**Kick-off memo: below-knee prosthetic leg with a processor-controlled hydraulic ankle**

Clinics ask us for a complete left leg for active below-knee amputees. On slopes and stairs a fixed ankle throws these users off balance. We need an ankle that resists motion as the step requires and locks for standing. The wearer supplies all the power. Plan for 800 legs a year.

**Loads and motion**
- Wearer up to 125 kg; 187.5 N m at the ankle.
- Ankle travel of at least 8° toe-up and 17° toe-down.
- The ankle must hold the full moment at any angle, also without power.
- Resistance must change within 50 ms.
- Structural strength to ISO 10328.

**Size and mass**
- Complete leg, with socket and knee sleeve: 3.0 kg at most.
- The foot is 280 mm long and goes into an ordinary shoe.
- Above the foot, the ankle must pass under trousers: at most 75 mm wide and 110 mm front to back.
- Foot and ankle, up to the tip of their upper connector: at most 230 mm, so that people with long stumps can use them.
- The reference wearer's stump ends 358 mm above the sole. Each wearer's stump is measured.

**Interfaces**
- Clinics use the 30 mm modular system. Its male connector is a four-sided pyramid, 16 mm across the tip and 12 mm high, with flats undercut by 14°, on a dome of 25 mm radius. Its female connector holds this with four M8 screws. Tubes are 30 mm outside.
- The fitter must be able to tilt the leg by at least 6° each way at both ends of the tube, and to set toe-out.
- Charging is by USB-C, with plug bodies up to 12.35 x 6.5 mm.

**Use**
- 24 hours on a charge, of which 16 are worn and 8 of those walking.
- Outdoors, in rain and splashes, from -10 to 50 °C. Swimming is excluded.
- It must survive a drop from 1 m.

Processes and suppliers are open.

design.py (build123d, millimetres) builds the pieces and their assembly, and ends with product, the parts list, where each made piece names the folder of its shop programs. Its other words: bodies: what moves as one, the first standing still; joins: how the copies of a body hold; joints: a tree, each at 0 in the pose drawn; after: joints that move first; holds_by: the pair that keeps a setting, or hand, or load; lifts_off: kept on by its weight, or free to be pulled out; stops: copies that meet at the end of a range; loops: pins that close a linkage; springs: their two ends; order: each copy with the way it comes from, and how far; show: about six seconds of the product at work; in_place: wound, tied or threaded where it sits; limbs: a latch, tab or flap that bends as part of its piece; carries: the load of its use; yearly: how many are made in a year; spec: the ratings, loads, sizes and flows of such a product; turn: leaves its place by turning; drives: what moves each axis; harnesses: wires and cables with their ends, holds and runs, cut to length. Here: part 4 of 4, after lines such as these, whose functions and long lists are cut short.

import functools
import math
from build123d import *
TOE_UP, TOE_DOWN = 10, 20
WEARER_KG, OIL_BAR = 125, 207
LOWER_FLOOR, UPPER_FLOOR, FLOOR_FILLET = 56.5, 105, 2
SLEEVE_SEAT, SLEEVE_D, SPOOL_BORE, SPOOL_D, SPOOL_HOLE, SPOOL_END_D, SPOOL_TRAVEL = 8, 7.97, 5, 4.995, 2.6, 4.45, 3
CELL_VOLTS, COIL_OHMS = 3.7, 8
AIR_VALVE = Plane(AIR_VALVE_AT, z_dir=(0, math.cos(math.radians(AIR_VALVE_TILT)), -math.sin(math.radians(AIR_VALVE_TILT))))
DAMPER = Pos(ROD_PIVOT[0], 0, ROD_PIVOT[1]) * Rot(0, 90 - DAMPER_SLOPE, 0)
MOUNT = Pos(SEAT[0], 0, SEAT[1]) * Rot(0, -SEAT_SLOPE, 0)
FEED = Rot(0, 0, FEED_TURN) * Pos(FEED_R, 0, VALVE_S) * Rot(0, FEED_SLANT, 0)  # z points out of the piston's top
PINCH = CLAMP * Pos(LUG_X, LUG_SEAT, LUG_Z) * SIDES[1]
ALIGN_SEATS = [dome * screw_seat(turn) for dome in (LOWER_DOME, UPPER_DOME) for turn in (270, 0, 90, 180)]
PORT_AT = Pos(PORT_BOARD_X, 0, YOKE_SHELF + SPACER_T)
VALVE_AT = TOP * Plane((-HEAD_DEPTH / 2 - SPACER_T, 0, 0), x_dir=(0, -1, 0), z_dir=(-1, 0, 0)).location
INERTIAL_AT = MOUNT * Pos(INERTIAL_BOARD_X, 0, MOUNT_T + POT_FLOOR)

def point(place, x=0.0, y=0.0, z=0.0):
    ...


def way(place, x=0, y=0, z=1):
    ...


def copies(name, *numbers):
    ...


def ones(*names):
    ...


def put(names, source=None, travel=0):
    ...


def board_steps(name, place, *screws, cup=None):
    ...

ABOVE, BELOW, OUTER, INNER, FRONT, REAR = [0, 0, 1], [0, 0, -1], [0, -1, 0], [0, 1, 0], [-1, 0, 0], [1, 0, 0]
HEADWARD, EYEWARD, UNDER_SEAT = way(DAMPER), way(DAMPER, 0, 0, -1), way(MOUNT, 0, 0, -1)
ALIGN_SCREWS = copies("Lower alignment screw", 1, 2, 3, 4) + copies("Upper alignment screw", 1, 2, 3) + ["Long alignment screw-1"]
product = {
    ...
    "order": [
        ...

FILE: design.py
        {"group": "eye", "steps": [put("Rod eye-1"), put("Eye bush-1", OUTER, 28), put("Eye seal-1", OUTER, 5), put("Eye seal-2", INNER, 5)]},
        {"group": "damper", "steps": [
            put("Piston rod-1"), put("Bleed check valve-1", HEADWARD, 18), put("Check valve-1", way(DAMPER * FEED), 8), put("Piston seal-1", HEADWARD, 8),
            put("Valve spring-1", HEADWARD, 14), put("@valve", HEADWARD, 14), put("@barrel", HEADWARD, 90), put("@gland", EYEWARD, 55),
            # Here the damper is evacuated and filled with thin suspension oil, 19 cSt at 20 C, while the gauge rod holds the compensator; the oil is no piece
            put("@floating piston", EYEWARD, 35), put("Fill seal-1", HEADWARD, 10), put("Fill screw-1", HEADWARD, 14),
            put("Compensator spring-1", EYEWARD, 30), put("@eye", EYEWARD, 15), *board_steps("Valve board-1", VALVE_AT, 3, 4)]},
        {"group": "ankle pyramid", "steps": [put("Ankle pyramid-1"), put("Roof seal-1", ABOVE, 28)]},
        {"group": "yoke", "steps": [put("Yoke-1"), put("Head bush-1", INNER, 10), put("Head bush-2", OUTER, 10),
                                    put(copies("Strain gauge", 1, 3), OUTER, 5), put(copies("Strain gauge", 2, 4), INNER, 5), put("@ankle pyramid", ABOVE, 10),
                                    put(copies("Pyramid screw, thread lock", 1, 2, 3, 4), BELOW, 20), put("Cable bush-1", ABOVE, 10),
                                    *board_steps("Port board-1", PORT_AT, 1, 2)]},
        {"group": "outer half", "steps": [put("Outer housing-1"), put("Power key-1", OUTER, 20)]},
        {"group": "pylon", "steps": [put("Receiver-1"), put("Tube-1", ABOVE, 30)]},
        {"group": "socket", "steps": [put("Socket-1"), put("Anchor-1", ABOVE, 250), put("Socket pyramid-1", BELOW, 20),
                                      put(copies("Anchor screw, thread lock", 1, 2, 3, 4), ABOVE, 250), put("End pad-1", ABOVE, 230),
                                      put("Air valve-1", way(AIR_VALVE.location), 12)]},
        put("Foot mount-1"), put("Ankle bush-1", OUTER, 20), put("Ankle bush-2", INNER, 20), put("Ankle journal-1", OUTER, 40),
        put("Ankle seal-1", OUTER, 5), put("Ankle seal-2", INNER, 5), put("Nose pad-1", UNDER_SEAT, 5),
        *board_steps("Inertial board-1", INERTIAL_AT, 5, 6, cup="Inertial cup-1"),
        put("@damper", way(MOUNT), 40), put("Eye pin-1", OUTER, 45), put("Circlip-1", INNER, 5),
        put("@yoke", REAR, 100), put("Ankle shaft-1", OUTER, 60), put("Shaft washer-1", INNER, 10), put("Shaft nut, thread lock-1", INNER, 10),
        put("Encoder magnet-1", OUTER, 8), put("Trunnion screw-1", OUTER, 22), put("Trunnion screw-2", INNER, 22), put(copies("Encoder spacer", 1, 2), OUTER, 10),
        put("Encoder cup-1", OUTER, 10), put("Angle encoder board-1", OUTER, 10), put(copies("Encoder screw, nylon patch", 1, 2), OUTER, 20),
        put("Battery tray-1", FRONT, 30), put("Battery-1", FRONT, 20), put("Foam pad-1", FRONT, 10), put("Main board-1", FRONT, 20),
        put(copies("Board screw", 7, 8, 9, 10), FRONT, 10), {"put": ones("Encoder potting", "Inertial potting"), "in_place": "poured"},
        put("@outer half", OUTER, 40), put("Inner housing-1", INNER, 45), put(copies("Housing screw", 1, 2, 3, 4), INNER, 50), put("Port plug-1", REAR, 20),
        put("Main spring-1", UNDER_SEAT, 20), put("Backing plate-1", UNDER_SEAT, 10), put(copies("Foot bolt, thread lock", 1, 2), UNDER_SEAT, 30),
        put("Heel bumper-1", BELOW, 15), put("Heel spring-1", BELOW, 30), put(copies("Heel screw, thread lock", 1, 2), BELOW, 20), put(copies("Heel nut", 1, 2), ABOVE, 10),
        put(copies("Toe cap", 1, 2), FRONT, 30),
        put("Sock-1", BELOW, 90), put("Foot shell-1", BELOW, 90),
        put("@pylon", ABOVE, 25), *[put(screw, way(seat), 20) for screw, seat in zip(ALIGN_SCREWS[:4], ALIGN_SEATS)],
        put("Tube clamp-1", ABOVE, 30), put("Pinch washer-1", way(PINCH), 20), put("Pinch bolt-1", way(PINCH), 35),
        put("@socket", ABOVE, 25), *[put(screw, way(seat), 20) for screw, seat in zip(ALIGN_SCREWS[4:], ALIGN_SEATS[4:])],
        put("Sleeve-1", ABOVE, 180),
    ],
    "show": [{"move": {"valve": 1.2}, "seconds": 0.2}, {"move": {"ankle": -15}, "seconds": 1.1}, {"move": {"ankle": TOE_UP, "valve": 0.7}, "seconds": 1.7},
             {"move": {"valve": 0}, "seconds": 0.2}, {"move": {"valve": SPOOL_TRAVEL}, "seconds": 0.3},
             {"move": {"ankle": -TOE_DOWN}, "seconds": 1.4}, {"move": {"ankle": 0}, "seconds": 1.1}, {"move": {"valve": 0}, "seconds": 0.2}],
    "carries": [{"on": ["Socket-1"], "newtons": round(WEARER_KG * 9.81)}],
    "spec": {
        "grams": 2700,
        "volts": CELL_VOLTS, "watts": 0.15, "run_hours": 24,
        "use": "worn, outdoor, wet", "celsius": [-10, 50], "drop_mm": 1000,
        "loads": [{"in": "Cylinder-1", "bar": OIL_BAR}, {"joint": "ankle", "newton_metres": 1.5 * WEARER_KG}],
        "flows": [{"of": "hydraulic oil", "bar": OIL_BAR, "in": point(DAMPER, 12, 0, LOWER_FLOOR + 3), "out": point(DAMPER, -10, 0, UPPER_FLOOR - 2),
                   "open": {"valve": SPOOL_TRAVEL}, "shut": {"valve": 0}}],
    },
}
